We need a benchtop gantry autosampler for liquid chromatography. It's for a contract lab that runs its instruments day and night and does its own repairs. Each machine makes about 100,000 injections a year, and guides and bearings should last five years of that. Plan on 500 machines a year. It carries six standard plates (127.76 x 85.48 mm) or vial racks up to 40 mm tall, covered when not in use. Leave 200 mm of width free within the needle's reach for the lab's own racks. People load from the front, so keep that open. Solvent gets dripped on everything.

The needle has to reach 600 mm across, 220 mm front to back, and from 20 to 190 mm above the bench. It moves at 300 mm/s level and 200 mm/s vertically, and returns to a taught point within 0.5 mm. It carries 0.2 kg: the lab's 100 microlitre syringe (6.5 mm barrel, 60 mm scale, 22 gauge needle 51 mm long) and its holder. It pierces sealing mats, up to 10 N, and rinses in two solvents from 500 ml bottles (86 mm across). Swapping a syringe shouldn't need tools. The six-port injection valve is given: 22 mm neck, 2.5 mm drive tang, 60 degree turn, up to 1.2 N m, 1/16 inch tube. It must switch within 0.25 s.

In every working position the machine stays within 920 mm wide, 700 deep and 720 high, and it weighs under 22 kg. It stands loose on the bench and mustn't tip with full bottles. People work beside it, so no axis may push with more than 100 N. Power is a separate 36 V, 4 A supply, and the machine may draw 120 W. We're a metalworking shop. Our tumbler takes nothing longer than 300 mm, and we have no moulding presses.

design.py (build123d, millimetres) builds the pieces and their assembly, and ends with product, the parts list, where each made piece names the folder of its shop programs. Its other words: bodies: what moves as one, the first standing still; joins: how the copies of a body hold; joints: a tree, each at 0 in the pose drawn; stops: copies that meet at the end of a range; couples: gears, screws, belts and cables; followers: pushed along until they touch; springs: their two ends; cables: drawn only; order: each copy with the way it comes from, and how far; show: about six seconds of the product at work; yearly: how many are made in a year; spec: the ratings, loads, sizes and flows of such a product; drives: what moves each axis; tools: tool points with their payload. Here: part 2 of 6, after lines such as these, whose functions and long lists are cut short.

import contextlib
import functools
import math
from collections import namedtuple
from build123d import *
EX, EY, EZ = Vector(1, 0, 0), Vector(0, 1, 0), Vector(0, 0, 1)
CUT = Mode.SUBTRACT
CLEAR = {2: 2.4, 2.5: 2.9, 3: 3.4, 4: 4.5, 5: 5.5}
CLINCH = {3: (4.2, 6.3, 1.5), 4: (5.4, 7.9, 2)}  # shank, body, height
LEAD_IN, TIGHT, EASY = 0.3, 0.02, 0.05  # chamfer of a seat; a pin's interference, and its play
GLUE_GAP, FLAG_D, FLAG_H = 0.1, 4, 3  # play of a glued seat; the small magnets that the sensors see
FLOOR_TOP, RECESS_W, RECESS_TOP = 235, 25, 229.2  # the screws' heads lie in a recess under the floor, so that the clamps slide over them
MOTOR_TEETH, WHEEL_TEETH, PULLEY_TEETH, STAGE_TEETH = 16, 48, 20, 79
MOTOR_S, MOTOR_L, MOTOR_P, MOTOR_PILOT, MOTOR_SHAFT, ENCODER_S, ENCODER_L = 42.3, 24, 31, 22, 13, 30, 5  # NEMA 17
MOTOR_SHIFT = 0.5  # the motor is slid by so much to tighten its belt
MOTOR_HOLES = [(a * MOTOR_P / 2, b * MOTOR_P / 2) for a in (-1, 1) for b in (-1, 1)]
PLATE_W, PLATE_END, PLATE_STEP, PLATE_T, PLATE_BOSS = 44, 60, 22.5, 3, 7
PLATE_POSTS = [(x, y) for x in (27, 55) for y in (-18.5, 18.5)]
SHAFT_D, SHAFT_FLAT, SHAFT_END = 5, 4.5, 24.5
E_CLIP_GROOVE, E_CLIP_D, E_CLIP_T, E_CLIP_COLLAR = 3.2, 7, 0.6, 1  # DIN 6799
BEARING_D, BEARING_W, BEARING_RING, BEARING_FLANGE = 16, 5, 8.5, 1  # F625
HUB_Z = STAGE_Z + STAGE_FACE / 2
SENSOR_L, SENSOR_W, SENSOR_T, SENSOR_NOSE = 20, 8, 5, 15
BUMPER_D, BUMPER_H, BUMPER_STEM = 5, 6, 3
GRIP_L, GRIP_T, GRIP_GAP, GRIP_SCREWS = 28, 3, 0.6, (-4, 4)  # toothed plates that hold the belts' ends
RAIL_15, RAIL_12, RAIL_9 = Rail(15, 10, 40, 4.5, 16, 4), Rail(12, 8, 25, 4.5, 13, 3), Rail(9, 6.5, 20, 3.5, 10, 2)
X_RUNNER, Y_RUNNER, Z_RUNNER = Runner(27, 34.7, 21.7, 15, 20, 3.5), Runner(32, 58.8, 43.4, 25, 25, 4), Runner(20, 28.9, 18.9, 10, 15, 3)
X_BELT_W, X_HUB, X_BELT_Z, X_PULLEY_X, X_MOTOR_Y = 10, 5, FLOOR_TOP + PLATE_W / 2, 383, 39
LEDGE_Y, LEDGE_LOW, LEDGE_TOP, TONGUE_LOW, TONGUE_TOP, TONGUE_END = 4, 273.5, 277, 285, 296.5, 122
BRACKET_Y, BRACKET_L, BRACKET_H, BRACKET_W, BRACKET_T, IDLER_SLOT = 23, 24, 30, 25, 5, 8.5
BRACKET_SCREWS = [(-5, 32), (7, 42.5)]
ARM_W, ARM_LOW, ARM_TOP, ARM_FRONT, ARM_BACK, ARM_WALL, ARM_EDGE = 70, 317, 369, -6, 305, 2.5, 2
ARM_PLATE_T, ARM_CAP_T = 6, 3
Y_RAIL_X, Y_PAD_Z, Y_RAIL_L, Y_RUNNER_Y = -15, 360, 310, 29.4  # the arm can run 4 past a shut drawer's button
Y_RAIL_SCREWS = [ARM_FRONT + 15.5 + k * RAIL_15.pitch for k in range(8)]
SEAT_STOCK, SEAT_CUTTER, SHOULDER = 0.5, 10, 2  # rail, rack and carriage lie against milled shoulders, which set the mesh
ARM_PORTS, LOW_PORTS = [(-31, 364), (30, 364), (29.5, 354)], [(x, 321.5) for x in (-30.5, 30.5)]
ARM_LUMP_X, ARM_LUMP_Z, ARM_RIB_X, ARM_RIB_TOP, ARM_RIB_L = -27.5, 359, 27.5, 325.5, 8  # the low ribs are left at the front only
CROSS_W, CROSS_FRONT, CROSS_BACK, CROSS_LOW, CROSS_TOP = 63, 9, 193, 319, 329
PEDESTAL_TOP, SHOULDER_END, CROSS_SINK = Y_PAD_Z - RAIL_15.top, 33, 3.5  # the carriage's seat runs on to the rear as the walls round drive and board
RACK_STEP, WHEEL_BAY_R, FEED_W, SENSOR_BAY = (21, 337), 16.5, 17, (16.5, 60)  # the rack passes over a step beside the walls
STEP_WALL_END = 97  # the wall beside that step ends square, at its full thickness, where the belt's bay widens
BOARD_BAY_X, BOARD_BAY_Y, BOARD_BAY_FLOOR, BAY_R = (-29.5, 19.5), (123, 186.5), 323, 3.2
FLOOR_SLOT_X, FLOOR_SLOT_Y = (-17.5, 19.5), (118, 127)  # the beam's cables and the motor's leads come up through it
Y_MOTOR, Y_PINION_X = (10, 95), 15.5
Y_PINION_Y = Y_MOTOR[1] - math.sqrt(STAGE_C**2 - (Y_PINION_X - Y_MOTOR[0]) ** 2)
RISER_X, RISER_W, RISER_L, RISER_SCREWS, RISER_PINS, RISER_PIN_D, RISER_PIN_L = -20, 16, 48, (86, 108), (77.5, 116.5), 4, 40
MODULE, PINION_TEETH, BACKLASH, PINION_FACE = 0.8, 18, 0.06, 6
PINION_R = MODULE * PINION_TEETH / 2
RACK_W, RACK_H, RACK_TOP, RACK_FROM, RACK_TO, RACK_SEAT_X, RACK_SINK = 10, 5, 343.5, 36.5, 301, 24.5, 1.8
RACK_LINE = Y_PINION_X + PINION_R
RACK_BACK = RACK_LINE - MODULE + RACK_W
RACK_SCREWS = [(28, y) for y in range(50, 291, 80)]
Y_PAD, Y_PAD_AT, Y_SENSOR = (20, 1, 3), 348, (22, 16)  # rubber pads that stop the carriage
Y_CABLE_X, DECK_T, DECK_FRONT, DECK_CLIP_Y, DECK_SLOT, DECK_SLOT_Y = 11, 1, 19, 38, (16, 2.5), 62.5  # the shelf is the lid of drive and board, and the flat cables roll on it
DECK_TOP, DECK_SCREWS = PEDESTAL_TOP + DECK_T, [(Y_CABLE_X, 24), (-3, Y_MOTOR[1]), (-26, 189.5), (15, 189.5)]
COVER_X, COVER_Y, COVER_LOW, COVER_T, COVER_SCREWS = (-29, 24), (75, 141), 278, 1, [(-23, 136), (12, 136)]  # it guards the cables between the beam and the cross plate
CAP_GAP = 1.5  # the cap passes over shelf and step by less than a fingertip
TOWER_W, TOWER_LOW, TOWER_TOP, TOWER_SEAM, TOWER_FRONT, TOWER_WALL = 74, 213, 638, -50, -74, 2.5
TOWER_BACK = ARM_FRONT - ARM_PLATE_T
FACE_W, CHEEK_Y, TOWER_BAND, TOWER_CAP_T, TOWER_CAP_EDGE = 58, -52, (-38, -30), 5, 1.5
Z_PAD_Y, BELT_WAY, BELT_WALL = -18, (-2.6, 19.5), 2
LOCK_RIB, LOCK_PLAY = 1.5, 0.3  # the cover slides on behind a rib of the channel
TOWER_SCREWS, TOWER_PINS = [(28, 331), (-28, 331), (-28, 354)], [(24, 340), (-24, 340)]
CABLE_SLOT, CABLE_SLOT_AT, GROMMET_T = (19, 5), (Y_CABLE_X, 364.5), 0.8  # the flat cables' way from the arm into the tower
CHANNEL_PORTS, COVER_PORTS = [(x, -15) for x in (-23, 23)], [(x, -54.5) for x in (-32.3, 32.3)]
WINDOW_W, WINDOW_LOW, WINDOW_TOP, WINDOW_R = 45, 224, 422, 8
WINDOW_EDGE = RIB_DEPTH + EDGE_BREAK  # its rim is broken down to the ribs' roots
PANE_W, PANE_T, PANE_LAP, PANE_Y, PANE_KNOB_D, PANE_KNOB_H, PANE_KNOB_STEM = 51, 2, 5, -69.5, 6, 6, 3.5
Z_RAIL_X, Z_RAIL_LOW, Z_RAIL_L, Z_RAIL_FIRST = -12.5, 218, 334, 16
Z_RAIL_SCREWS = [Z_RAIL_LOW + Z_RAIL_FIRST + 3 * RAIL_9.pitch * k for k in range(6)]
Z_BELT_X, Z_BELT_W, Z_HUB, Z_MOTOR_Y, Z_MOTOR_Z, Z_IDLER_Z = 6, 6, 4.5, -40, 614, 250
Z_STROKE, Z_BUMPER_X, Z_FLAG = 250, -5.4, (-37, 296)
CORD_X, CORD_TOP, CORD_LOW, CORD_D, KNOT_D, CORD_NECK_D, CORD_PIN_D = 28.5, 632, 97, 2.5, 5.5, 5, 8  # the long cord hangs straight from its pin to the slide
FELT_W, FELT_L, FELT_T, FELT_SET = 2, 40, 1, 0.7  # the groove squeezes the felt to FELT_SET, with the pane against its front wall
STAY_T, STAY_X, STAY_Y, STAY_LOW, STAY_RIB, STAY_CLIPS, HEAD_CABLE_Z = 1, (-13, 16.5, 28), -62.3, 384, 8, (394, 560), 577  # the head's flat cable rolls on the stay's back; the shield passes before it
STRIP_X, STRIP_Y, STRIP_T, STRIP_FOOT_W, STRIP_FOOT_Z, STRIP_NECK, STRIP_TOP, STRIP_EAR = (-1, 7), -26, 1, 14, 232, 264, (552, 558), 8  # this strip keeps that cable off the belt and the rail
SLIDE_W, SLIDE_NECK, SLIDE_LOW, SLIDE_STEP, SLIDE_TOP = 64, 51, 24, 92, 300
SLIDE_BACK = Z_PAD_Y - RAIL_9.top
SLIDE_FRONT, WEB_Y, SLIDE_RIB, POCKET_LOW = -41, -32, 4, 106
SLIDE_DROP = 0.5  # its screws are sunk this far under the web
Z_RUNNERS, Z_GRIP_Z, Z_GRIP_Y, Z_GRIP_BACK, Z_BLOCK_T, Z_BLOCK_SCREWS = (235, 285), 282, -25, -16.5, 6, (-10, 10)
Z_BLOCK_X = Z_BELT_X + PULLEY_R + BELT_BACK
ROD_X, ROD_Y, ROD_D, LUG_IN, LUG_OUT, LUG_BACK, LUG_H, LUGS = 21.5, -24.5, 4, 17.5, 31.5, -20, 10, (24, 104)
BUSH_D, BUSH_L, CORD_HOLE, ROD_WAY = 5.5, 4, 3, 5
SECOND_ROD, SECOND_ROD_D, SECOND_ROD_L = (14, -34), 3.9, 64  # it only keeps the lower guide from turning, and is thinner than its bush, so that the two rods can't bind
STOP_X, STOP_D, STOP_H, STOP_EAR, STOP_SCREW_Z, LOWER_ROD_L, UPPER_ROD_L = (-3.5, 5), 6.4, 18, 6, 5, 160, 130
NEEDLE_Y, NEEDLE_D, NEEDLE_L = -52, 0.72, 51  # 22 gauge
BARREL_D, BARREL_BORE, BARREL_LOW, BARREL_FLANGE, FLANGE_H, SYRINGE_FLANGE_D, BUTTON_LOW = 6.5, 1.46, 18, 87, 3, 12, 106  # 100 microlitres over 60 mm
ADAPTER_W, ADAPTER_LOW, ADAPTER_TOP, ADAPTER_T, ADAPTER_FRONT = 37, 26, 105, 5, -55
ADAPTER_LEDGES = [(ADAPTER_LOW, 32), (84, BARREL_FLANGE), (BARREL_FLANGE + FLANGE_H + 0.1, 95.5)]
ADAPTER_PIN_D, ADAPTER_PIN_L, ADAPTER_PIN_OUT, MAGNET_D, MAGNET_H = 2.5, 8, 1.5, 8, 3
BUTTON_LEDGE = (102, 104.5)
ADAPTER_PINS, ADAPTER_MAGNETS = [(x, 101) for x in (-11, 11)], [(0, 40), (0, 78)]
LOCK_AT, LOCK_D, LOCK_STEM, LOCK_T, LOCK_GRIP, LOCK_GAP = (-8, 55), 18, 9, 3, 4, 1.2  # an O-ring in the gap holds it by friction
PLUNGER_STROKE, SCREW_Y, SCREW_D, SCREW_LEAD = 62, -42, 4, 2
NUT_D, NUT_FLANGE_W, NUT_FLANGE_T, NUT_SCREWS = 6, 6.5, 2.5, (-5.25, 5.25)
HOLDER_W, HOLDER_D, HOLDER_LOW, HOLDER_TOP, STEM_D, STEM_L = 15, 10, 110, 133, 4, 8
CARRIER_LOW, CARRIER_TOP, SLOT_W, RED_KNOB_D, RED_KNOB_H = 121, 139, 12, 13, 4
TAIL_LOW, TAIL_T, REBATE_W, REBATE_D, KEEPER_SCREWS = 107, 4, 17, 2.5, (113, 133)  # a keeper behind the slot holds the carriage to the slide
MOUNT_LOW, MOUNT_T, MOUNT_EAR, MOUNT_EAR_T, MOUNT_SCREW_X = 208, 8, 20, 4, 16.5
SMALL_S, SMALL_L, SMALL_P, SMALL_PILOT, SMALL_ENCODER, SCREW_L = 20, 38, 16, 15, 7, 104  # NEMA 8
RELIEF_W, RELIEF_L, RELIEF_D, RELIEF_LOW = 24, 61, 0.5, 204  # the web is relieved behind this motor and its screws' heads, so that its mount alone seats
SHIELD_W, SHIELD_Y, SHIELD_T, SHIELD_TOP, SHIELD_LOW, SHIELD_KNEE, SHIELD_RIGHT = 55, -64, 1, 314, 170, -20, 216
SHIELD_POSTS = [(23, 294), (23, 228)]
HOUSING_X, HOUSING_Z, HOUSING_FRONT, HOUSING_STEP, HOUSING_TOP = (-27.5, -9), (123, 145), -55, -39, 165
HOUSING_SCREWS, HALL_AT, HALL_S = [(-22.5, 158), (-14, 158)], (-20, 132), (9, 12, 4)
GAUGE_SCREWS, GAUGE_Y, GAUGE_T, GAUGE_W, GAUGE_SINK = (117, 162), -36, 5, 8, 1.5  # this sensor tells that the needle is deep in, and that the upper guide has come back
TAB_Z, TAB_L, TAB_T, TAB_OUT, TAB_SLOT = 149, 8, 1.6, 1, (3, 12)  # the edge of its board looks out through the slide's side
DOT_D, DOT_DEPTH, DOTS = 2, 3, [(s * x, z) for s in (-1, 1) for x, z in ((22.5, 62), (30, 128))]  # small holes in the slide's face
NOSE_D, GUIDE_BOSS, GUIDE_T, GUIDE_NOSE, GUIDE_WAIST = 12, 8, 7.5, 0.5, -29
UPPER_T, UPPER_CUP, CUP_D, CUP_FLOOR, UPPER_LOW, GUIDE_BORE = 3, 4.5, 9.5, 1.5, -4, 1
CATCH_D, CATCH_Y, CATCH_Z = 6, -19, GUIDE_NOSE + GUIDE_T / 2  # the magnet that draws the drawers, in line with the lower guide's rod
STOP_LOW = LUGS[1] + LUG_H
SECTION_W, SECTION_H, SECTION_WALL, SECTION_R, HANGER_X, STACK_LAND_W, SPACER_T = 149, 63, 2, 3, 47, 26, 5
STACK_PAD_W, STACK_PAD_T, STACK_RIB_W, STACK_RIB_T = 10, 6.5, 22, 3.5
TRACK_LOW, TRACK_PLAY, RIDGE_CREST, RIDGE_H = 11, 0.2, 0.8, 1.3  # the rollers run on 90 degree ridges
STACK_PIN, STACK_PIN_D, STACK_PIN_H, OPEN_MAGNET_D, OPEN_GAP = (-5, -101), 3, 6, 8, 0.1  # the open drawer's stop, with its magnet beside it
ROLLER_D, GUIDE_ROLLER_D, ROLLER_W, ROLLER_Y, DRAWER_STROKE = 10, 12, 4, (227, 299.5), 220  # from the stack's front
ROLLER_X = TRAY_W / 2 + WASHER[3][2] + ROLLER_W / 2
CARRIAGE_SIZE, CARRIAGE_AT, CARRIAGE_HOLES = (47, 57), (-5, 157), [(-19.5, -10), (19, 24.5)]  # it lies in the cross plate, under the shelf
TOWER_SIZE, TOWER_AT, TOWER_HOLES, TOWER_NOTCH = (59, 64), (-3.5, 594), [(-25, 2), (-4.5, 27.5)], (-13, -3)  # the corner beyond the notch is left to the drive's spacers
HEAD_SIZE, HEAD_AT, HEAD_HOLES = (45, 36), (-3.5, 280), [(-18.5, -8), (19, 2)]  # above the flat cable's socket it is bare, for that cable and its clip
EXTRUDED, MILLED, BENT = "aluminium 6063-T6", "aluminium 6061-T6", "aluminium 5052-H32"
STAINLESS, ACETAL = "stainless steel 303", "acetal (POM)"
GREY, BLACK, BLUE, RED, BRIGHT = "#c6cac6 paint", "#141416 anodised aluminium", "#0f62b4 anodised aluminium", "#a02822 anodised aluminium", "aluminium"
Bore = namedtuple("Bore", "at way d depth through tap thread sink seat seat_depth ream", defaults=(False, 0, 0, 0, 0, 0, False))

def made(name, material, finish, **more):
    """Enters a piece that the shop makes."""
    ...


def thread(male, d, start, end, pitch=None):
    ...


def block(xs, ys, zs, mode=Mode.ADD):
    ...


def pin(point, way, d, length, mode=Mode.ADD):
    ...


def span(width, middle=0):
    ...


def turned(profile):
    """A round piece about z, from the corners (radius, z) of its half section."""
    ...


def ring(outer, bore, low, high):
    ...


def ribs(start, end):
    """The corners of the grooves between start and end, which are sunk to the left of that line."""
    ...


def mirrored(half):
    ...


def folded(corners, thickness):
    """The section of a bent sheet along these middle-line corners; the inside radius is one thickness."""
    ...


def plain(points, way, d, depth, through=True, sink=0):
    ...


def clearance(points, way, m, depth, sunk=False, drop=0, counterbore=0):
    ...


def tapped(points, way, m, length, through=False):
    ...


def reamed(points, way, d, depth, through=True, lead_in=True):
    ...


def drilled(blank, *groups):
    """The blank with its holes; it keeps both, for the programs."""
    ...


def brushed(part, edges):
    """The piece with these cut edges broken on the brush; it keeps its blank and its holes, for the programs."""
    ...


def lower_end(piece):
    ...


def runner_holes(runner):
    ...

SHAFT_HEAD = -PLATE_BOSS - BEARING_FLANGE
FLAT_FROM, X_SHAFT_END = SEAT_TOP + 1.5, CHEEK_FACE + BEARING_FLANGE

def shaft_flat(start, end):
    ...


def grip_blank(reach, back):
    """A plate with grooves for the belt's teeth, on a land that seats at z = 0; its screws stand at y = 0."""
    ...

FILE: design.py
@made("Idler bracket", EXTRUDED, BRIGHT)
def make_idler_bracket():
    with BuildPart() as bracket:
        block(span(BRACKET_L), (BRACKET_Y, BRACKET_Y + BRACKET_W), (0, BRACKET_T))
        block(span(BRACKET_L), (BRACKET_Y, BRACKET_Y + BRACKET_T), (0, BRACKET_H))
    return drilled(bracket.part, tapped([(x, y, 0) for x, y in BRACKET_SCREWS], EZ, 4, BRACKET_T, through=True),
                   tapped([(0, BRACKET_Y, X_BELT_Z - FLOOR_TOP)], EY, 3, BRACKET_T, through=True))


# ======== Cross carriage and arm


@made("Riser", MILLED, GREY)
def make_riser():
    with BuildPart() as riser:
        block(span(RISER_W, RISER_X), span(RISER_L, sum(RISER_SCREWS) / 2), (TONGUE_TOP, CROSS_LOW))
    on_top, height = lambda ys: [(RISER_X, y, CROSS_LOW) for y in ys], CROSS_LOW - TONGUE_TOP
    return drilled(riser.part, clearance(on_top(RISER_SCREWS), -EZ, 5, height), reamed(on_top(RISER_PINS), -EZ, RISER_PIN_D - TIGHT, height))


PEDESTAL_SCREWS = [(Y_RAIL_X + x, Y_RUNNER_Y + y) for y, x in runner_holes(Y_RUNNER)]
CARRIAGE_SCREWS = [(CARRIAGE_AT[0] + x, CARRIAGE_AT[1] + y) for x, y in CARRIAGE_HOLES]
Y_MOTOR_Z, CROSS_CABLE_HOLE, CROSS_CABLE_D = CROSS_TOP - PLATE_T, (22, 28), 8
RUNNER_SIDE, RUNNER_BACK = Y_RAIL_X + Y_RUNNER.w / 2, Y_RUNNER_Y + Y_RUNNER.length / 2


def bay(xs, ys):
    with Locations((sum(xs) / 2, sum(ys) / 2)):
        RectangleRounded(xs[1] - xs[0], ys[1] - ys[0], BAY_R)


@made("Cross plate", MILLED, BRIGHT)
def make_cross_plate():
    """Motor, pinion's bearings and the carriage's seat and shoulder are in one piece; the belt and the board lie in its bays, under the shelf."""
    (mx, my), right, wheel = Y_MOTOR, CROSS_W / 2, Vector(Y_PINION_X, Y_PINION_Y)
    run = Vector(Y_CABLE_X, my) - wheel
    slope = math.degrees(math.acos((WHEEL_BAY_R - FEED_W / 2) / run.length))
    left_out, right_out = (run.normalized().rotate(Axis.Z, s * slope) for s in (1, -1))
    belt_bay = [wheel + left_out * WHEEL_BAY_R, wheel + right_out * WHEEL_BAY_R, wheel + run + right_out * FEED_W / 2, wheel + run + left_out * FEED_W / 2]
    with BuildPart() as plate:
        block(span(CROSS_W), (CROSS_FRONT, CROSS_BACK), (CROSS_LOW, PEDESTAL_TOP))
        fillet(plate.edges().filter_by(Axis.Z), 2)
        block((RUNNER_SIDE, RUNNER_SIDE + SHOULDER), (CROSS_FRONT, SHOULDER_END), (PEDESTAL_TOP, PEDESTAL_TOP + SHOULDER))
        block((RACK_STEP[0], right), (CROSS_FRONT, CROSS_BACK), (RACK_STEP[1], PEDESTAL_TOP), CUT)
        block((SENSOR_BAY[0], right), (CROSS_FRONT, STEP_WALL_END), (RACK_STEP[1], PEDESTAL_TOP), CUT)
        block((SENSOR_BAY[0], right), (CROSS_FRONT, SENSOR_BAY[1]), (CROSS_TOP, PEDESTAL_TOP), CUT)
        with BuildSketch(Plane.XY.offset(CROSS_TOP)):
            with Locations(wheel):
                Circle(WHEEL_BAY_R)
            Polygon(*[(p.X, p.Y) for p in belt_bay], align=None)
            with Locations((Y_CABLE_X, (my + CARRIAGE_AT[1]) / 2)):
                SlotCenterToCenter(CARRIAGE_AT[1] - my, FEED_W, rotation=90)  # the arm's cables pass over the motor's pulley
        extrude(amount=PEDESTAL_TOP - CROSS_TOP, mode=CUT)
        with BuildSketch(Plane.XY.offset(BOARD_BAY_FLOOR)):
            bay(BOARD_BAY_X, BOARD_BAY_Y)
            bay(FLOOR_SLOT_X, (FLOOR_SLOT_Y[0], CARRIAGE_AT[1]))
        extrude(amount=PEDESTAL_TOP - BOARD_BAY_FLOOR, mode=CUT)
        with BuildSketch(Plane.XY.offset(CROSS_LOW)):
            bay(FLOOR_SLOT_X, FLOOR_SLOT_Y)
            with Locations((mx - MOTOR_S / 2 - 0.5, my)):
                RectangleRounded(CROSS_W, MOTOR_S + 1, 5.5, align=(Align.MIN, Align.CENTER))
        extrude(amount=Y_MOTOR_Z - CROSS_LOW, mode=CUT)
        pin((mx, my, Y_MOTOR_Z), EZ, MOTOR_PILOT + 2 * MOTOR_SHIFT, PLATE_T + 0.5, CUT)
    below, thick, floor = lambda points: [(x, y, CROSS_LOW) for x, y in points], CROSS_TOP - CROSS_LOW, BOARD_BAY_FLOOR - CROSS_LOW
    mouths = [Vector(mx + x, my + y, RACK_STEP[1] if mx + x > RACK_STEP[0] else PEDESTAL_TOP) for x, y in MOTOR_HOLES]
    return drilled(plate.part,
                   [Bore(at, -EZ, 3 + 2 * MOTOR_SHIFT, at.Z - Y_MOTOR_Z, True, seat=7, seat_depth=at.Z - CROSS_TOP) for at in mouths],
                   reamed([(Y_PINION_X, Y_PINION_Y, CROSS_TOP)], -EZ, BEARING_D - 0.01, thick),
                   clearance(below(PEDESTAL_SCREWS), EZ, 3, PEDESTAL_TOP - CROSS_LOW, counterbore=CROSS_SINK),
                   tapped([(x, y, PEDESTAL_TOP) for x, y in DECK_SCREWS], -EZ, 3, 6),
                   tapped(below([(RISER_X, y) for y in RISER_SCREWS]), EZ, 5, 13),
                   reamed(below([(RISER_X, y) for y in RISER_PINS]), EZ, RISER_PIN_D + EASY, 11, through=False),
                   tapped([(*Y_SENSOR, CROSS_TOP)], -EZ, 3, 6),
                   tapped(below(CARRIAGE_SCREWS), EZ, 2.5, floor, through=True),
                   tapped(below(COVER_SCREWS), EZ, 3, floor, through=True),
                   plain(below([CROSS_CABLE_HOLE]), EZ, CROSS_CABLE_D, thick))


@made("Cable shelf", "stainless steel 304", "stainless steel")
def make_cable_shelf():
    """Its tongue passes beside the carriage and its shoulder; the arm's cables come up through the slot, which the arm always covers."""
    left, right, gap = -CROSS_W / 2, RACK_STEP[0], 0.5
    with BuildPart() as shelf:
        with BuildSketch(Plane.XY.offset(PEDESTAL_TOP)):
            Polygon((right, DECK_FRONT), (right, CROSS_BACK), (left, CROSS_BACK), (left, RUNNER_BACK + gap), (RUNNER_SIDE + gap, RUNNER_BACK + gap),
                    (RUNNER_SIDE + gap, SHOULDER_END + gap), (RUNNER_SIDE + SHOULDER + gap, SHOULDER_END + gap), (RUNNER_SIDE + SHOULDER + gap, DECK_FRONT), align=None)
            with Locations((Y_CABLE_X, DECK_SLOT_Y)):
                RectangleRounded(*DECK_SLOT, 0.5, mode=CUT)
            with Locations(*DECK_SCREWS):
                Circle(CLEAR[3] / 2, mode=CUT)
        extrude(amount=DECK_T)
    return shelf.part


@made("Carriage cover", BENT, GREY)
def make_carriage_cover():
    (front, back), wall, top, low = COVER_Y, FLOOR_SLOT_Y[1] + COVER_T / 2, CROSS_LOW - COVER_T / 2, COVER_LOW + COVER_T / 2
    with BuildPart() as cover:
        extrude(Plane.YZ.offset(COVER_X[0]) * folded([(front, low), (wall, low), (wall, top), (back, top)], COVER_T), amount=COVER_X[1] - COVER_X[0], dir=EX)
        for x, y in COVER_SCREWS:
            pin((x, y, CROSS_LOW), -EZ, CLEAR[3], COVER_T, CUT)
    return cover.part


PRESSURE = math.radians(20)
CLIP_GROOVE = (SHAFT_HEAD - E_CLIP_T - EASY, SHAFT_HEAD)
PINION_FOOT, PINION_FLAT_END = CLIP_GROOVE[0] - E_CLIP_COLLAR, HUB_Z - 1
PINION_SHAFT = [(SHAFT_D / 2 - LEAD_IN, PINION_FOOT), (SHAFT_D / 2, PINION_FOOT + LEAD_IN), (SHAFT_D / 2, HUB_Z)]


@made("Pinion", STAINLESS, "stainless steel")
def make_pinion():
    """It is one with its shaft, and stands right on the wheel: so the rack lies low, and leaves the cables room to roll."""
    base, root, tip = PINION_R * math.cos(PRESSURE), PINION_R - 1.25 * MODULE, PINION_R + MODULE
    involute = lambda angle: math.tan(angle) - angle
    half = lambda r: (math.pi * MODULE / 2 - BACKLASH) / (2 * PINION_R) + involute(PRESSURE) - involute(math.acos(min(base / r, 1)))
    radii = [root, *(base + (tip - base) * k / 4 for k in range(5))]
    flank = [(r, -half(r)) for r in radii] + [(r, half(r)) for r in reversed(radii)]
    with BuildPart() as pinion:
        with BuildSketch(Plane.XY.offset(HUB_Z)):
            Polygon(*[(r * math.cos(a + 2 * math.pi * k / PINION_TEETH), r * math.sin(a + 2 * math.pi * k / PINION_TEETH)) for k in range(PINION_TEETH) for r, a in flank], align=None)
        extrude(amount=PINION_FACE)
        add(turned([(0, PINION_FOOT), *PINION_SHAFT, (0, HUB_Z)]))
        add(ring(SHAFT_D, E_CLIP_GROOVE, *CLIP_GROOVE), mode=CUT)
        shaft_flat(FLAT_FROM, PINION_FLAT_END)
    return pinion.part


Y_STAGE_TURN, Y_JACK_TURN = math.degrees(math.atan2(Y_PINION_Y - Y_MOTOR[1], Y_PINION_X - Y_MOTOR[0])), -360 / WHEEL_TEETH  # so turned, its set screw can be reached
RACK_PHASE = PINION_R * math.radians(math.remainder(Y_STAGE_TURN + Y_JACK_TURN, 360 / PINION_TEETH))
RACK_GAPS = [Y_PINION_Y + RACK_PHASE + k * math.pi * MODULE for k in range(-5, 100)]


@made("Rack", "brass C360", "brass")
def make_rack():
    width = lambda depth: math.pi * MODULE / 4 + BACKLASH / 2 - depth * math.tan(PRESSURE)
    gap = [(-MODULE, -width(-MODULE)), (1.25 * MODULE, -width(1.25 * MODULE)), (1.25 * MODULE, width(1.25 * MODULE)), (-MODULE, width(-MODULE))]
    tips, back = RACK_LINE - MODULE, RACK_BACK
    with BuildPart() as rack:
        with BuildSketch(Plane.XY.offset(RACK_TOP - RACK_H)):
            Polygon((back, RACK_FROM), (tips, RACK_FROM), *[(RACK_LINE + x, at + y) for at in RACK_GAPS for x, y in gap], (tips, RACK_TO), (back, RACK_TO), align=None)
        extrude(amount=RACK_H, dir=EZ)
    return drilled(rack.part, clearance([(x, y, RACK_TOP - RACK_H) for x, y in RACK_SCREWS], EZ, 3, RACK_H, counterbore=RACK_SINK))


def arm_outline(ribbed=False):
    w, top = ARM_W / 2, ARM_TOP - ARM_EDGE
    return mirrored([(w, ARM_LOW), *(ribs((w, ARM_LOW + 1), (w, top)) if ribbed else []), (w, top), (w - ARM_EDGE, ARM_TOP)])


def arm_section():
    """As extruded, with stock on the seats of rail and rack."""
    w, roof, (left, right) = ARM_W / 2 - ARM_WALL, ARM_TOP - ARM_WALL, span(RAIL_15.w, Y_RAIL_X)
    pad, seat = Y_PAD_Z - SEAT_STOCK, RACK_TOP - SEAT_STOCK
    rib = [(ARM_RIB_X, ARM_LOW), (ARM_RIB_X, ARM_RIB_TOP), (w, ARM_RIB_TOP)]
    rail = [(left - SHOULDER, roof), (left - SHOULDER, Y_PAD_Z - SHOULDER), (left + SEAT_STOCK, Y_PAD_Z - SHOULDER), (left + SEAT_STOCK, pad), (right, pad), (right, roof)]
    rack = [(RACK_SEAT_X, roof), (RACK_SEAT_X, seat), (RACK_BACK - SEAT_STOCK, seat), (RACK_BACK - SEAT_STOCK, RACK_TOP - RACK_H / 2), (w, RACK_TOP - RACK_H / 2)]
    with BuildSketch() as section:
        Polygon(*arm_outline(ribbed=True), *[(-x, z) for x, z in rib], (-w, ARM_LUMP_Z), (ARM_LUMP_X, ARM_LUMP_Z), (ARM_LUMP_X, roof), *rail, *rack, *rib[::-1], align=None)
    return section.sketch


def arm_bar(stock=0):
    """It is sawn with stock on its front end."""
    with BuildPart() as bar:
        extrude(Plane.XZ.offset(-ARM_BACK) * arm_section(), amount=ARM_BACK - ARM_FRONT + stock)
    return bar.part


# The cutter's lanes from the arm's rear end: their x, the y where they end, and their floor
RIB_LANES = [(s * (ARM_W / 2 - ARM_WALL - SEAT_CUTTER / 2), ARM_FRONT + ARM_RIB_L + SEAT_CUTTER / 2, ARM_RIB_TOP + SEAT_STOCK) for s in (-1, 1)]
RAIL_LANES = [(Y_RAIL_X + x, ARM_FRONT - SEAT_CUTTER, Y_PAD_Z) for x in ((SEAT_CUTTER - RAIL_15.w) / 2, SEAT_CUTTER / 2)]
RACK_LANES = [(RACK_BACK - SEAT_CUTTER / 2, RACK_FROM, RACK_TOP)]


@made("Arm", EXTRUDED, GREY)
def make_arm():
    with BuildPart() as arm:
        add(arm_bar())
        for x, end, floor in RIB_LANES + RAIL_LANES + RACK_LANES:
            with BuildSketch(Plane.XY.offset(ARM_LOW)), Locations((x, (end + ARM_BACK) / 2)):
                SlotCenterToCenter(ARM_BACK - end, SEAT_CUTTER, rotation=90)
            extrude(amount=floor - ARM_LOW, mode=CUT)
    return drilled(arm.part,
                   tapped([(Y_RAIL_X, y, Y_PAD_Z) for y in Y_RAIL_SCREWS], EZ, 3, 5.5),
                   tapped([(x, y, RACK_TOP) for x, y in RACK_SCREWS], EZ, 3, 6),
                   tapped([(x, ARM_FRONT, z) for x, z in ARM_PORTS], EY, 3, 8),
                   tapped([(x, ARM_FRONT, z) for x, z in LOW_PORTS], EY, 3, ARM_RIB_L + 3, through=True),
                   tapped([(x, ARM_BACK, z) for x, z in ARM_PORTS], -EY, 3, 8))


Y_FLAG = (Y_SENSOR[0], CROSS_TOP + SENSOR_T / 2)


@made("Arm plate", MILLED, GREY)
def make_arm_plate():
    with BuildPart() as plate:
        with BuildSketch(Plane.XZ.offset(-ARM_FRONT)):
            Polygon(*arm_outline(), align=None)
            with Locations(CABLE_SLOT_AT):
                SlotOverall(*CABLE_SLOT, mode=CUT)
        extrude(amount=ARM_PLATE_T)
    on_face = lambda points: [(x, TOWER_BACK, z) for x, z in points]
    return drilled(plate.part,
                   clearance(on_face(ARM_PORTS + LOW_PORTS), EY, 3, ARM_PLATE_T, counterbore=3.2),
                   tapped(on_face(TOWER_SCREWS), EY, 4, ARM_PLATE_T, through=True),
                   reamed(on_face(TOWER_PINS), EY, 3 - TIGHT, ARM_PLATE_T),
                   plain(on_face([Y_FLAG]), EY, FLAG_D + GLUE_GAP, ARM_PLATE_T))


@made("Arm cap", BENT, GREY)
def make_arm_cap():
    w, side, high, low = ARM_W / 2 - ARM_WALL, RACK_STEP[0] + CAP_GAP, DECK_TOP + CAP_GAP, RACK_STEP[1] + CAP_GAP
    with BuildPart() as cap:
        with BuildSketch(Plane.XZ.offset(-ARM_BACK)):
            Polygon(*arm_outline(), (-w, ARM_LOW), (-w, high), (side, high), (side, low), (w, low), (w, ARM_LOW), align=None)
        extrude(amount=-ARM_CAP_T)
    return drilled(cap.part, clearance([(x, ARM_BACK + ARM_CAP_T, z) for x, z in ARM_PORTS], -EY, 3, ARM_CAP_T, sunk=True))


# ======== Tower

Z_DRIVE_SCREWS = [(Z_BELT_X - y, Z_MOTOR_Z - x) for x, y in PLATE_POSTS]
STAY_SCREWS, STRIP_SCREW = [(x, z) for x, z in Z_DRIVE_SCREWS if x > Z_BELT_X], min(Z_DRIVE_SCREWS)
TOWER_BOARD_SCREWS = [(TOWER_AT[0] + x, TOWER_AT[1] + y) for x, y in TOWER_HOLES]
Z_BUMPERS = [(Z_BUMPER_X, Z_RUNNERS[0] - (Z_RUNNER.length + BUMPER_D) / 2), (Z_BUMPER_X, Z_RUNNERS[1] + Z_STROKE + (Z_RUNNER.length + BUMPER_D) / 2)]


def channel_section():
    w, inner, (band_front, band_back) = TOWER_W / 2, TOWER_W / 2 - TOWER_WALL, TOWER_BAND
    side = [(inner, Z_PAD_Y), (inner, TOWER_SEAM + LOCK_RIB), (inner - LOCK_RIB, TOWER_SEAM + LOCK_RIB), (inner - LOCK_RIB, TOWER_SEAM), (w, TOWER_SEAM),
            *ribs((w, TOWER_SEAM + 1), (w, band_front)), *ribs((w, band_back), (w, TOWER_BACK - 1)), (w, TOWER_BACK - 1), (w - 1, TOWER_BACK)]
    left, right = BELT_WAY
    with BuildSketch() as section:
        Polygon(*mirrored(side), (left, Z_PAD_Y), (left, TOWER_BACK - BELT_WALL), (right, TOWER_BACK - BELT_WALL), (right, Z_PAD_Y), align=None)
    return section.sketch


@made("Tower channel", EXTRUDED, GREY)
def make_tower_channel():
    with BuildPart() as channel:
        extrude(Plane.XY.offset(TOWER_LOW) * channel_section(), amount=TOWER_TOP - TOWER_LOW)
        with BuildSketch(Plane.XZ.offset(-TOWER_BACK)):
            with Locations((Z_BELT_X, Z_IDLER_Z)):
                SlotOverall(IDLER_SLOT, CLEAR[3], rotation=90)  # the idler is slid along it to tighten the belt
            with Locations(CABLE_SLOT_AT):
                SlotOverall(*CABLE_SLOT)
        extrude(amount=TOWER_BACK - Z_PAD_Y, mode=CUT)
    on_pad, thick = lambda points: [(x, Z_PAD_Y, z) for x, z in points], TOWER_BACK - Z_PAD_Y
    part = drilled(channel.part,
                   tapped(on_pad([(Z_RAIL_X, z) for z in Z_RAIL_SCREWS] + Z_DRIVE_SCREWS + [(CORD_X, CORD_TOP)]), EY, 3, thick, through=True),
                   tapped(on_pad(TOWER_BOARD_SCREWS), EY, 2.5, thick, through=True),
                   clearance(on_pad(TOWER_SCREWS), EY, 4, thick, sunk=True),
                   reamed(on_pad(TOWER_PINS), EY, 3 + EASY, thick),
                   reamed(on_pad(Z_BUMPERS), EY, 3 - TIGHT, thick),
                   clearance([(Z_BELT_X, TOWER_BACK, STRIP_FOOT_Z)], -EY, 3, BELT_WALL),
                   tapped([(x, y, TOWER_TOP) for x, y in CHANNEL_PORTS], -EZ, 3, 6.5))
    return brushed(part, lower_end)

def cover_section():
    w, seam, inside = TOWER_W / 2, TOWER_SEAM - 0.2, TOWER_FRONT + TOWER_WALL
    barb, tongue = w - TOWER_WALL - LOCK_PLAY, w - TOWER_WALL - LOCK_RIB - LOCK_PLAY
    hook, pane, lip = TOWER_SEAM + LOCK_RIB + LOCK_PLAY, PANE_W / 2 + LOCK_PLAY, PANE_Y + FELT_SET
    side = [(FACE_W / 2, TOWER_FRONT), (w, CHEEK_Y), (w, seam), (tongue, seam), (tongue, hook), (barb, hook), (barb, hook + 2), (tongue - 2, hook + 2), (tongue - 2, seam),
            (29, -52), (29, -58), (31.5, -59.5), (28.6, lip + 1.5), (pane - 2.3, lip + 1.5), (pane - 2.3, lip), (pane, lip), (pane, inside)]
    with BuildSketch() as section:
        Polygon(*mirrored(side), *ribs((2 - FACE_W / 2, TOWER_FRONT), (FACE_W / 2 - 2, TOWER_FRONT)), align=None)
    return section.sketch


def window_outline(wider):
    with BuildSketch(Plane.XZ.offset(-TOWER_FRONT)) as outline:
        with Locations((0, (WINDOW_LOW + WINDOW_TOP) / 2)):
            RectangleRounded(WINDOW_W + 2 * wider, WINDOW_TOP - WINDOW_LOW + 2 * wider, WINDOW_R + wider)
    return outline.sketch


@made("Tower cover", EXTRUDED, GREY)
def make_tower_cover():
    with BuildPart() as cover:
        extrude(Plane.XY.offset(TOWER_LOW) * cover_section(), amount=TOWER_TOP - TOWER_LOW)
        extrude(window_outline(0), amount=-TOWER_WALL, mode=CUT)
        extrude(window_outline(WINDOW_EDGE), amount=-WINDOW_EDGE, taper=45, mode=CUT)
    return brushed(drilled(cover.part, tapped([(x, y, TOWER_TOP) for x, y in COVER_PORTS], -EZ, 3, 6.5)), lower_end)


@made("Tower cap", MILLED, GREY)
def make_tower_cap():
    w = TOWER_W / 2
    with BuildPart() as cap:
        with BuildSketch():
            Polygon(*mirrored([(FACE_W / 2, TOWER_FRONT), (w, CHEEK_Y), (w, TOWER_BACK)]), align=None)
        extrude(amount=TOWER_CAP_T)
        chamfer(cap.edges().group_by(Axis.Z)[-1], TOWER_CAP_EDGE)
    return drilled(cap.part, clearance([(x, y, TOWER_CAP_T) for x, y in CHANNEL_PORTS + COVER_PORTS], -EZ, 3, TOWER_CAP_T, sunk=True))


PANE_KNOB_Z = WINDOW_LOW + PANE_KNOB_D / 2


@made("Window", "acrylic", "#17141c plastic")
def make_window():
    with BuildPart() as pane:
        with BuildSketch(Plane.XZ.offset(-PANE_Y)):
            with Locations((0, (WINDOW_LOW + WINDOW_TOP) / 2)):
                RectangleRounded(PANE_W, WINDOW_TOP - WINDOW_LOW + 2 * PANE_LAP, 2)
            with Locations((0, PANE_KNOB_Z)):
                Circle(PANE_KNOB_STEM / 2 + EASY, mode=CUT)
        extrude(amount=PANE_T)
    return pane.part


PANE_KNOB_PROFILE = [(0, -PANE_KNOB_H), (PANE_KNOB_D / 2 - 1.2, -PANE_KNOB_H), (PANE_KNOB_D / 2, 1.2 - PANE_KNOB_H), (PANE_KNOB_D / 2, 0), (PANE_KNOB_STEM / 2, 0), (PANE_KNOB_STEM / 2, PANE_T), (0, PANE_T)]


@made("Window knob", MILLED, BLACK)
def make_window_knob():
    return turned(PANE_KNOB_PROFILE)


CORD_PIN_NECK = Z_PAD_Y - ROD_Y
CORD_PIN_PROFILE = [(0, -5), (1.1, -5), (1.5, -4.6), (1.5, -1), (1.1, -1), (1.1, 0), (CORD_PIN_D / 2, 0), (CORD_PIN_D / 2, CORD_PIN_NECK - 1.5), (CORD_NECK_D / 2, CORD_PIN_NECK - 1.5),
                    (CORD_NECK_D / 2, CORD_PIN_NECK + 1.5), (CORD_PIN_D / 2, CORD_PIN_NECK + 1.5), (CORD_PIN_D / 2, CORD_PIN_NECK + 3), (0, CORD_PIN_NECK + 3)]


@made("Cord pin", STAINLESS, "stainless steel", threads=[thread(True, 3, (0, 0, -1), (0, 0, -5))])
def make_cord_pin():
    return turned(CORD_PIN_PROFILE)


@made("Cable stay", BENT, BLACK)
def make_cable_stay():
    """Below the drive, a strip of its web runs on as a rib."""
    (tip, web, end), foot, front = STAY_X, Z_MOTOR_Y - PLATE_BOSS - STAY_T / 2, STAY_Y + STAY_T / 2
    low, high = min(z for _, z in STAY_SCREWS) - 4, max(z for _, z in STAY_SCREWS) + 4
    with BuildPart() as stay:
        extrude(Plane.XY.offset(STAY_LOW) * folded([(end, foot), (web, foot), (web, front), (tip, front)], STAY_T), amount=high - STAY_LOW, dir=EZ)
        block((tip, end), (STAY_Y + STAY_RIB, foot + STAY_T), (STAY_LOW, low), CUT)
        for x, z in STAY_SCREWS:
            pin((x, foot + STAY_T / 2, z), -EY, CLEAR[3], STAY_T, CUT)
    return stay.part


@made("Cable guide", "stainless steel 304", "stainless steel")
def make_cable_guide():
    """It stands between the Z carriages and the belt's grip; its ear is clamped under a screw of the drive, and its slot leaves the idler's screw free."""
    (left, right), (under, top), (ear_x, ear_z) = STRIP_X, STRIP_TOP, STRIP_SCREW
    wide, low, (ear_left, ear_right) = left + STRIP_FOOT_W, STRIP_FOOT_Z - STRIP_FOOT_W / 2, span(STRIP_EAR, ear_x)
    with BuildPart() as strip:
        with BuildSketch(Plane.XZ.offset(-STRIP_Y)) as outline:
            Polygon((left, low), (wide, low), (wide, STRIP_NECK), (right, STRIP_NECK), (right, top), (ear_right, top), (ear_right, ear_z + STRIP_EAR / 2),
                    (ear_left, ear_z + STRIP_EAR / 2), (ear_left, under), (left, under), align=None)
            fillet(outline.vertices(), 1.5)
            with Locations((Z_BELT_X, Z_IDLER_Z)):
                SlotOverall(IDLER_SLOT + 4, 7, rotation=90, mode=CUT)
            with Locations((Z_BELT_X, STRIP_FOOT_Z)):
                Circle(CLINCH[3][0] / 2, mode=CUT)
            with Locations(STRIP_SCREW):
                Circle(CLEAR[3] / 2, mode=CUT)
        extrude(amount=-STRIP_T)
    return strip.part


# ======== Slide and syringe drive

SLIDE_SCREWS = [(Z_RAIL_X + x, at + z) for at in Z_RUNNERS for z, x in runner_holes(Z_RUNNER)]
Z_BLOCK_AT = [(Z_BLOCK_X + Z_BLOCK_T / 2, Z_GRIP_Z + z) for z in Z_BLOCK_SCREWS]
HEAD_SCREWS = [(HEAD_AT[0] + x, HEAD_AT[1] + y) for x, y in HEAD_HOLES]
RIDER_Z, RIDER_L, KEEPER_Y, KEEPER_T = (TAIL_LOW + CARRIER_TOP) / 2, CARRIER_TOP - TAIL_LOW, SLIDE_BACK - REBATE_D + EASY, REBATE_D - 2 * EASY
MOUNT_SCREWS = [(s * MOUNT_SCREW_X, MOUNT_LOW + MOUNT_T / 2) for s in (-1, 1)]
LUG_PLACES = [(-1, LUG_OUT, (LUGS[0], LUGS[0] + LUG_H)), (1, SLIDE_NECK / 2, (LUGS[0], LUGS[0] + LUG_H)),  # lugs for the guide rods and the cords
              (-1, SLIDE_NECK / 2, (LUGS[1], STOP_LOW)), (1, LUG_OUT, (CORD_LOW, STOP_LOW))]


@made("Slide", MILLED, BLACK)
def make_slide():
    w, neck, ear = SLIDE_W / 2, SLIDE_NECK / 2, LUGS[0] + LUG_H
    with BuildPart() as slide:
        with BuildSketch(Plane.XZ.offset(-SLIDE_BACK)) as outline:
            Polygon(*mirrored([(neck, SLIDE_LOW), (neck, SLIDE_STEP), (w, SLIDE_STEP), (w, SLIDE_TOP)])[:-1], (-neck, ear), (-LUG_OUT, ear), (-LUG_OUT, SLIDE_LOW), align=None)
            fillet([v for v in outline.vertices() if abs(v.X) == neck and v.Y in (SLIDE_STEP, ear)], 5.5)
        extrude(amount=SLIDE_BACK - SLIDE_FRONT)
        with BuildSketch(Plane.XZ.offset(-WEB_Y)):
            with Locations((0, POCKET_LOW)):
                RectangleRounded(SLIDE_W - 2 * SLIDE_RIB, SLIDE_TOP, 3.5, align=(Align.CENTER, Align.MIN))
        extrude(amount=WEB_Y - SLIDE_FRONT, mode=CUT)
        with BuildSketch(Plane.XZ.offset(-WEB_Y)):
            with Locations((0, RELIEF_LOW)):
                RectangleRounded(RELIEF_W, RELIEF_L, 3.5, align=(Align.CENTER, Align.MIN))
        extrude(amount=-RELIEF_D, mode=CUT)
        with BuildSketch(Plane.XZ.offset(-SLIDE_BACK)):  # guide slot of the plunger carriage; its ends are the stops
            with Locations((0, RIDER_Z + PLUNGER_STROKE / 2)):
                RectangleRounded(SLOT_W, RIDER_L + PLUNGER_STROKE, 2.2)
        extrude(amount=SLIDE_BACK - WEB_Y, mode=CUT)
        with BuildSketch(Plane.XZ.offset(-SLIDE_BACK)):  # the keeper runs in this rebate
            with Locations((0, RIDER_Z + PLUNGER_STROKE / 2)):
                RectangleRounded(REBATE_W, RIDER_L + PLUNGER_STROKE + 2, 2.2)
        extrude(amount=REBATE_D, mode=CUT)
        with BuildSketch(Plane.YZ.offset(w)), Locations((GAUGE_Y, TAB_Z)):
            SlotOverall(*TAB_SLOT[::-1], rotation=90)
        extrude(amount=-SLIDE_RIB, mode=CUT)
        for side, outside, zs in LUG_PLACES:
            block((side * LUG_IN, side * outside), (SLIDE_BACK, LUG_BACK), zs)
        for x, z in ADAPTER_MAGNETS:
            pin((x, SLIDE_FRONT, z), EY, MAGNET_D + GLUE_GAP, MAGNET_H, CUT)
    on_web, web = lambda points: [(x, WEB_Y, z) for x, z in points], SLIDE_BACK - WEB_Y
    return drilled(slide.part,
                   clearance(on_web(SLIDE_SCREWS), EY, 3, web, sunk=True, drop=SLIDE_DROP),
                   clearance(on_web(Z_BLOCK_AT), EY, 3, web, sunk=True),
                   tapped(on_web(MOUNT_SCREWS + SHIELD_POSTS), EY, 3, web, through=True),
                   tapped(on_web(HEAD_SCREWS + HOUSING_SCREWS), EY, 2.5, web, through=True),
                   reamed([(x, SLIDE_FRONT, z) for x, z in ADAPTER_PINS], EY, ADAPTER_PIN_D + EASY, 2 * ADAPTER_PIN_OUT, through=False),
                   clearance([(w, GAUGE_Y, z) for z in GAUGE_SCREWS], -EX, 2.5, SLIDE_RIB, counterbore=GAUGE_SINK),  # their heads pass the tower's wall by 1.5
                   plain([(x, SLIDE_FRONT, z) for x, z in DOTS], EY, DOT_D, DOT_DEPTH, through=False),
                   plain([(w, *Z_FLAG)], -EX, FLAG_D + GLUE_GAP, SLIDE_RIB),
                   *[reamed([(side * ROD_X, ROD_Y, low)], EZ, BUSH_D, high - low, lead_in=low == SLIDE_LOW) for side, _, (low, high) in LUG_PLACES],
                   reamed([(*SECOND_ROD, SLIDE_LOW)], EZ, BUSH_D, BUSH_L + 1, through=False),
                   plain([(*SECOND_ROD, SLIDE_LOW)], EZ, BUSH_D - 0.15, SECOND_ROD_L - UPPER_T - GUIDE_T + 1.5, through=False),
                   *[plain([(side * CORD_X, ROD_Y, low)], EZ, CORD_HOLE, high - low) for side, outside, (low, high) in LUG_PLACES if outside > CORD_X])


@made("Z belt block", MILLED, BRIGHT)
def make_z_belt_block():
    with BuildPart() as piece:
        block((Z_BLOCK_X, Z_BLOCK_X + Z_BLOCK_T), (SLIDE_BACK, Z_GRIP_BACK), span(GRIP_L, Z_GRIP_Z))
    return drilled(piece.part, tapped([(x, SLIDE_BACK, z) for x, z in Z_BLOCK_AT], EY, 3, 7),
                   clearance([(Z_BLOCK_X, Z_GRIP_Y, Z_GRIP_Z + z) for z in GRIP_SCREWS], EX, 3, Z_BLOCK_T))


@made("Z belt grip", MILLED, BRIGHT)
def make_z_belt_grip():
    return drilled(grip_blank(Z_GRIP_BACK - Z_GRIP_Y, Z_GRIP_Y - SLIDE_BACK - 0.2), tapped([(x, 0, 0) for x in GRIP_SCREWS], -EZ, 3, GRIP_GAP + GRIP_T, through=True))


SMALL_HOLES = [(a * SMALL_P / 2, b * SMALL_P / 2) for a in (-1, 1) for b in (-1, 1)]


@made("Motor mount", MILLED, BLACK)
def make_motor_mount():
    half, ear, front = SMALL_S / 2 + 1.5, WEB_Y - MOUNT_EAR_T, SCREW_Y - SMALL_S / 2 - 0.5
    with BuildPart() as mount:
        with BuildSketch(Plane.XY.offset(MOUNT_LOW)) as outline:
            Polygon(*mirrored([(half, front), (half, ear), (MOUNT_EAR, ear), (MOUNT_EAR, WEB_Y)]), align=None)
            fillet([v for v in outline.vertices() if abs(v.X) == half], 2.1)
            with Locations((0, SCREW_Y)):
                Circle(SMALL_PILOT / 2 + 0.05, mode=CUT)
        extrude(amount=MOUNT_T)
    return drilled(mount.part, clearance([(x, SCREW_Y + y, MOUNT_LOW) for x, y in SMALL_HOLES], EZ, 2, MOUNT_T),
                   clearance([(x, WEB_Y, z) for x, z in MOUNT_SCREWS], -EY, 3, MOUNT_EAR_T))


@made("Plunger carriage", ACETAL, "#d4d6d8 plastic")
def make_plunger_carriage():
    """Its face and its keeper hold the slot's lips between them, and take the tilt of the plunger's thrust."""
    face = WEB_Y - EASY
    with BuildPart() as carriage:
        block(span(HOLDER_W), (NEEDLE_Y - HOLDER_D / 2, face), (CARRIER_LOW, CARRIER_TOP))
        block(span(HOLDER_W), span(HOLDER_D, NEEDLE_Y), (CARRIER_LOW, HOLDER_TOP), CUT)
        block(span(HOLDER_W), (face - TAIL_T, face), (TAIL_LOW, CARRIER_LOW))
        with BuildSketch(Plane.XZ.offset(-face)):
            with Locations((0, RIDER_Z)):
                RectangleRounded(SLOT_W - 0.1, RIDER_L, 2.5)
        extrude(amount=face - KEEPER_Y)
    lower, upper = ([(0, KEEPER_Y, z)] for z in KEEPER_SCREWS)
    return drilled(carriage.part, plain([(0, SCREW_Y, CARRIER_TOP)], -EZ, NUT_D + 0.1, CARRIER_TOP - CARRIER_LOW),
                   clearance([(x, SCREW_Y, CARRIER_TOP) for x in NUT_SCREWS], -EZ, 2, CARRIER_TOP - CARRIER_LOW),
                   clearance([(0, NEEDLE_Y, CARRIER_TOP)], -EZ, 4, CARRIER_TOP - HOLDER_TOP),
                   tapped(lower, -EY, 3, KEEPER_Y - face + TAIL_T, through=True), tapped(upper, -EY, 3, 6.4))


@made("Carriage keeper", ACETAL, "#d4d6d8 plastic")
def make_carriage_keeper():
    with BuildPart() as keeper:
        with BuildSketch(Plane.XZ.offset(-KEEPER_Y)):
            with Locations((0, RIDER_Z)):
                RectangleRounded(REBATE_W - 1, RIDER_L, 2.5)
        extrude(amount=-KEEPER_T)
    return drilled(keeper.part, clearance([(0, KEEPER_Y + KEEPER_T, z) for z in KEEPER_SCREWS], -EY, 3, KEEPER_T, sunk=True))


HOLDER_SCREW_Z = HOLDER_LOW + STEM_L / 2


@made("Plunger holder", MILLED, "#2a78b8 anodised aluminium")
def make_plunger_holder():
    with BuildPart() as holder:
        block(span(HOLDER_W), span(HOLDER_D, NEEDLE_Y), (HOLDER_LOW, HOLDER_TOP))
    return drilled(holder.part, tapped([(0, NEEDLE_Y, HOLDER_TOP)], -EZ, 4, 8),
                   plain([(0, NEEDLE_Y, HOLDER_LOW)], EZ, STEM_D + 0.1, STEM_L + 0.5, through=False, sink=STEM_D + 0.7),
                   tapped([(HOLDER_W / 2, NEEDLE_Y, HOLDER_SCREW_Z)], -EX, 3, HOLDER_W / 2 - 1, through=True))


RED_SCREW_L = 12
RED_SCREW_PROFILE = [(0, -RED_SCREW_L), (1.5, -RED_SCREW_L), (2, 0.5 - RED_SCREW_L), (2, 0), (RED_KNOB_D / 2, 0), (RED_KNOB_D / 2, RED_KNOB_H - 0.6), (RED_KNOB_D / 2 - 0.6, RED_KNOB_H), (0, RED_KNOB_H)]


@made("Holder screw", "aluminium 7075-T6", RED, threads=[thread(True, 4, (0, 0, -3), (0, 0, -RED_SCREW_L))])
def make_holder_screw():
    return drilled(turned(RED_SCREW_PROFILE), plain([(0, 0, RED_KNOB_H)], -EZ, 3, 1, through=False))


@made("Syringe adapter", MILLED, BLUE)
def make_syringe_adapter():
    """With the carriage run up, its top is tipped off the short pins; it is then swung forward, and the needle is drawn up out of its guides."""
    face = SLIDE_FRONT - ADAPTER_T
    with BuildPart() as adapter:
        block(span(ADAPTER_W), (face, SLIDE_FRONT), (ADAPTER_LOW, ADAPTER_TOP))
        for ledge in ADAPTER_LEDGES:  # the syringe's flange lies between the upper two
            block(span(ADAPTER_W), (ADAPTER_FRONT, face), ledge)
        block(span(HOLDER_W), (ADAPTER_FRONT, face), BUTTON_LEDGE)
        block(span(BARREL_D + 0.1), (ADAPTER_FRONT, NEEDLE_Y + BARREL_D / 2), (ADAPTER_LOW, ADAPTER_TOP), CUT)
        for x, z in ADAPTER_MAGNETS:
            pin((x, SLIDE_FRONT, z), -EY, MAGNET_D + GLUE_GAP, MAGNET_H, CUT)
    return drilled(adapter.part, reamed([(x, SLIDE_FRONT, z) for x, z in ADAPTER_PINS], -EY, ADAPTER_PIN_D - TIGHT, ADAPTER_T),
                   tapped([(LOCK_AT[0], SLIDE_FRONT, LOCK_AT[1])], -EY, 3, ADAPTER_T, through=True))


LOCK_REACH = SLIDE_FRONT - ADAPTER_T - NEEDLE_Y + BARREL_D / 2


@made("Barrel lock", ACETAL, "black plastic")
def make_barrel_lock():
    """Its disc closes over the barrel; half a turn brings the flat there and frees it."""
    with BuildPart() as lock:
        pin((0, 0, LOCK_GAP), EZ, LOCK_STEM, LOCK_REACH - LOCK_GAP)
        with BuildSketch(Plane.XY.offset(LOCK_REACH)) as disc:
            Circle(LOCK_D / 2)
            with Locations((-LOCK_STEM / 2, 0)):
                Rectangle(LOCK_D, LOCK_D, align=(Align.MAX, Align.CENTER), mode=CUT)
        extrude(amount=LOCK_T)
        with BuildSketch(Plane.XY.offset(LOCK_REACH + LOCK_T)):
            add(disc.sketch_local)
            Rectangle(LOCK_D, LOCK_STEM, mode=Mode.INTERSECT)
        extrude(amount=LOCK_GRIP)
    top = LOCK_REACH + LOCK_T + LOCK_GRIP
    return drilled(lock.part, clearance([(0, 0, top)], -EZ, 3, top - LOCK_GAP, counterbore=LOCK_GRIP + 0.25))


def guide_arm(end, boss=GUIDE_BOSS):
    """An arm from the nose to a rod."""
    nose, rod_at = Vector(0, NEEDLE_Y), Vector(end)
    side = EZ.cross((rod_at - nose).normalized())
    with BuildSketch() as arm:
        with Locations(nose):
            Circle(NOSE_D / 2)
        with Locations(rod_at):
            Circle(boss / 2)
        Polygon(*[(p.X, p.Y) for p in (nose - side * (NOSE_D / 2 - 0.5), rod_at - side * (GUIDE_BOSS / 2 - 1.5), rod_at + side * (GUIDE_BOSS / 2 - 1.5), nose + side * (NOSE_D / 2 - 0.5))], align=None)
    return arm.sketch


LOWER_ROD, UPPER_ROD = (-ROD_X, ROD_Y), (ROD_X, ROD_Y)


@made("Lower guide", MILLED, BLACK)
def make_lower_guide():
    top = GUIDE_NOSE + GUIDE_T
    with BuildPart() as guide:
        with BuildSketch(Plane.XY.offset(GUIDE_NOSE)):
            add([guide_arm(LOWER_ROD, GUIDE_BOSS - 2), guide_arm(SECOND_ROD)])
            Polygon((0, NEEDLE_Y), SECOND_ROD, (4 - ROD_X, GUIDE_WAIST), align=None)
            with Locations(LOWER_ROD):
                Rectangle(GUIDE_BOSS, GUIDE_BOSS)  # holds the long rod and the drawer magnet
        extrude(amount=GUIDE_T)
        pin((0, NEEDLE_Y, 0), EZ, NOSE_D, GUIDE_NOSE)
        pin((0, NEEDLE_Y, top), -EZ, CUP_D + 0.2, UPPER_CUP, CUT)
        pin((-ROD_X, CATCH_Y, CATCH_Z), -EY, CATCH_D + GLUE_GAP, MAGNET_H, CUT)
    return drilled(guide.part, plain([(0, NEEDLE_Y, top - UPPER_CUP)], -EZ, GUIDE_BORE, top - UPPER_CUP, sink=3),
                   reamed([(*LOWER_ROD, top)], -EZ, ROD_D - TIGHT, GUIDE_T), reamed([(*SECOND_ROD, top)], -EZ, SECOND_ROD_D - TIGHT, GUIDE_T))


@made("Upper guide", MILLED, BLACK)
def make_upper_guide():
    """It hangs on its own rod, and its fork on the lower guide's long rod keeps it from turning."""
    with BuildPart() as guide:
        with BuildSketch():
            add([guide_arm(UPPER_ROD), guide_arm(LOWER_ROD)])
            with Locations(SECOND_ROD):
                Circle(ROD_WAY / 2 + 2)
            with Locations((-ROD_X - GUIDE_BOSS / 2, ROD_Y)):
                SlotCenterToCenter(GUIDE_BOSS + 1, ROD_D + 2 * EASY, mode=CUT)
        extrude(amount=UPPER_T)
        pin((0, NEEDLE_Y, 0), -EZ, CUP_D, UPPER_CUP)
        pin((0, NEEDLE_Y, UPPER_T), -EZ, BARREL_D + 0.5, UPPER_T + UPPER_CUP - CUP_FLOOR, CUT)
    return drilled(guide.part, plain([(0, NEEDLE_Y, CUP_FLOOR - UPPER_CUP)], -EZ, GUIDE_BORE, CUP_FLOOR, sink=2.4),
                   reamed([(*UPPER_ROD, UPPER_T)], -EZ, ROD_D - TIGHT, UPPER_T), plain([(*SECOND_ROD, UPPER_T)], -EZ, ROD_WAY, UPPER_T))


@made("Guide stop", MILLED, BLACK)
def make_guide_stop():
    """Clamped on a rod at x = 0, it sets the guide's height; the cord passes its ear."""
    with BuildPart() as stop:
        with BuildSketch(Plane.XZ):
            Polygon((STOP_X[0], 0), (STOP_X[1], 0), (STOP_X[1], STOP_H - STOP_EAR), (LUG_OUT - ROD_X, STOP_H - STOP_EAR), (LUG_OUT - ROD_X, STOP_H), (STOP_X[0], STOP_H), align=None)
        extrude(amount=STOP_D / 2, both=True)
    return drilled(stop.part, [Bore(Vector(0, 0, STOP_H), -EZ, ROD_D + GLUE_GAP, STOP_H, True)],
                   plain([(CORD_X - ROD_X, 0, STOP_H)], -EZ, CORD_HOLE, STOP_EAR), tapped([(STOP_X[1], 0, STOP_SCREW_Z)], -EX, 2.5, STOP_X[1] - 1, through=True))


@made("Sensor housing", ACETAL, "black plastic")
def make_sensor_housing():
    low, high = HOUSING_Z
    with BuildPart() as housing:
        block(HOUSING_X, (HOUSING_STEP, WEB_Y), (low, HOUSING_TOP))
        block(HOUSING_X, (HOUSING_FRONT, WEB_Y), HOUSING_Z)
        fillet(housing.edges().filter_by(Axis.Y).group_by(Axis.Z)[0], 3)
        with BuildSketch(Plane.XZ.offset(-WEB_Y)):
            with Locations(HALL_AT):
                RectangleRounded(HALL_S[0] + 0.2, HALL_S[1] + 0.2, 2.2)
            with Locations((sum(HOUSING_X) / 2, HALL_AT[1])):
                Rectangle(3.2, HOUSING_TOP - HALL_AT[1], align=(Align.CENTER, Align.MIN))  # way of the sensor's lead
        extrude(amount=HALL_S[2], mode=CUT)
    return drilled(housing.part, clearance([(x, HOUSING_STEP, z) for x, z in HOUSING_SCREWS], EY, 2.5, WEB_Y - HOUSING_STEP),
                   plain([(HALL_AT[0], HOUSING_FRONT, HALL_AT[1])], EY, 2, WEB_Y - HOUSING_FRONT - HALL_S[2]))  # shows the sensor's lamp


@made("Shield", BENT, BLACK)
def make_shield():
    w, x, y = SHIELD_W / 2, (SHIELD_T - SHIELD_W) / 2, SHIELD_Y - SHIELD_T / 2
    with BuildPart() as shield:
        extrude(Plane.XY.offset(SHIELD_LOW) * folded([(x, WEB_Y - 1), (x, y), (w, y)], SHIELD_T), amount=SHIELD_TOP - SHIELD_LOW, dir=EZ)
        with BuildSketch(Plane.XZ.offset(-SHIELD_Y)):
            Polygon((SHIELD_KNEE, SHIELD_LOW), (w, SHIELD_LOW), (w, SHIELD_RIGHT), align=None)
            with Locations(*SHIELD_POSTS):
                Circle(CLEAR[3] / 2)
        extrude(amount=SHIELD_T, mode=CUT)
    return shield.part


# ======== Drawer stack


def stack_section():
    w, h, t, r = SECTION_W / 2, SECTION_H, SECTION_WALL, SECTION_R
    arc = lambda x, z, start: [(x + r * math.cos(math.radians(start + a)), z + r * math.sin(math.radians(start + a))) for a in (0, 30, 60, 90)]
    (pad_in, pad_out), (land_in, land_out) = span(STACK_PAD_W, HANGER_X), span(STACK_LAND_W, HANGER_X)
    outer = [*arc(w - r, r, -90), *ribs((w, r), (w, h - r)), *arc(w - r, h - r, 0), *ribs((w - r, h), (land_out, h)), *ribs((land_in, h), (0, h))]
    low, high, edge = TRACK_LOW - RIDGE_H, TRACK_LOW + ROLLER_D + TRACK_PLAY + RIDGE_H, ROLLER_X - RIDGE_CREST / 2 - RIDGE_H
    ridge = lambda z, up: [(edge, z), (edge + RIDGE_H, z + up), (edge + RIDGE_H + RIDGE_CREST, z + up), (2 * ROLLER_X - edge, z), (w - t, z)]
    track = [(w - t, low - t), (edge, low - t), *ridge(low, RIDGE_H), *ridge(high, -RIDGE_H)[::-1], (edge, high + t), (w - t, high + t)]
    inner = [(STACK_RIB_W / 2, STACK_RIB_T), (STACK_RIB_W / 2, t), (w - t - 1, t), (w - t, t + 1), *track, (w - t, h - t - 1), (w - t - 1, h - t),
             (pad_out, h - t), (pad_out, h - STACK_PAD_T), (pad_in, h - STACK_PAD_T), (pad_in, h - t)]
    with BuildSketch() as section:
        Polygon(*mirrored(outer), align=None)
        Polygon(*mirrored(inner), align=None, mode=CUT)
    return section.sketch


STACK_PORT_Z = SECTION_H - STACK_PAD_T / 2
OPEN_MAGNET = (-STACK_PIN[0], STACK_PIN[1] + (STACK_PIN_D - OPEN_MAGNET_D) / 2 - OPEN_GAP)
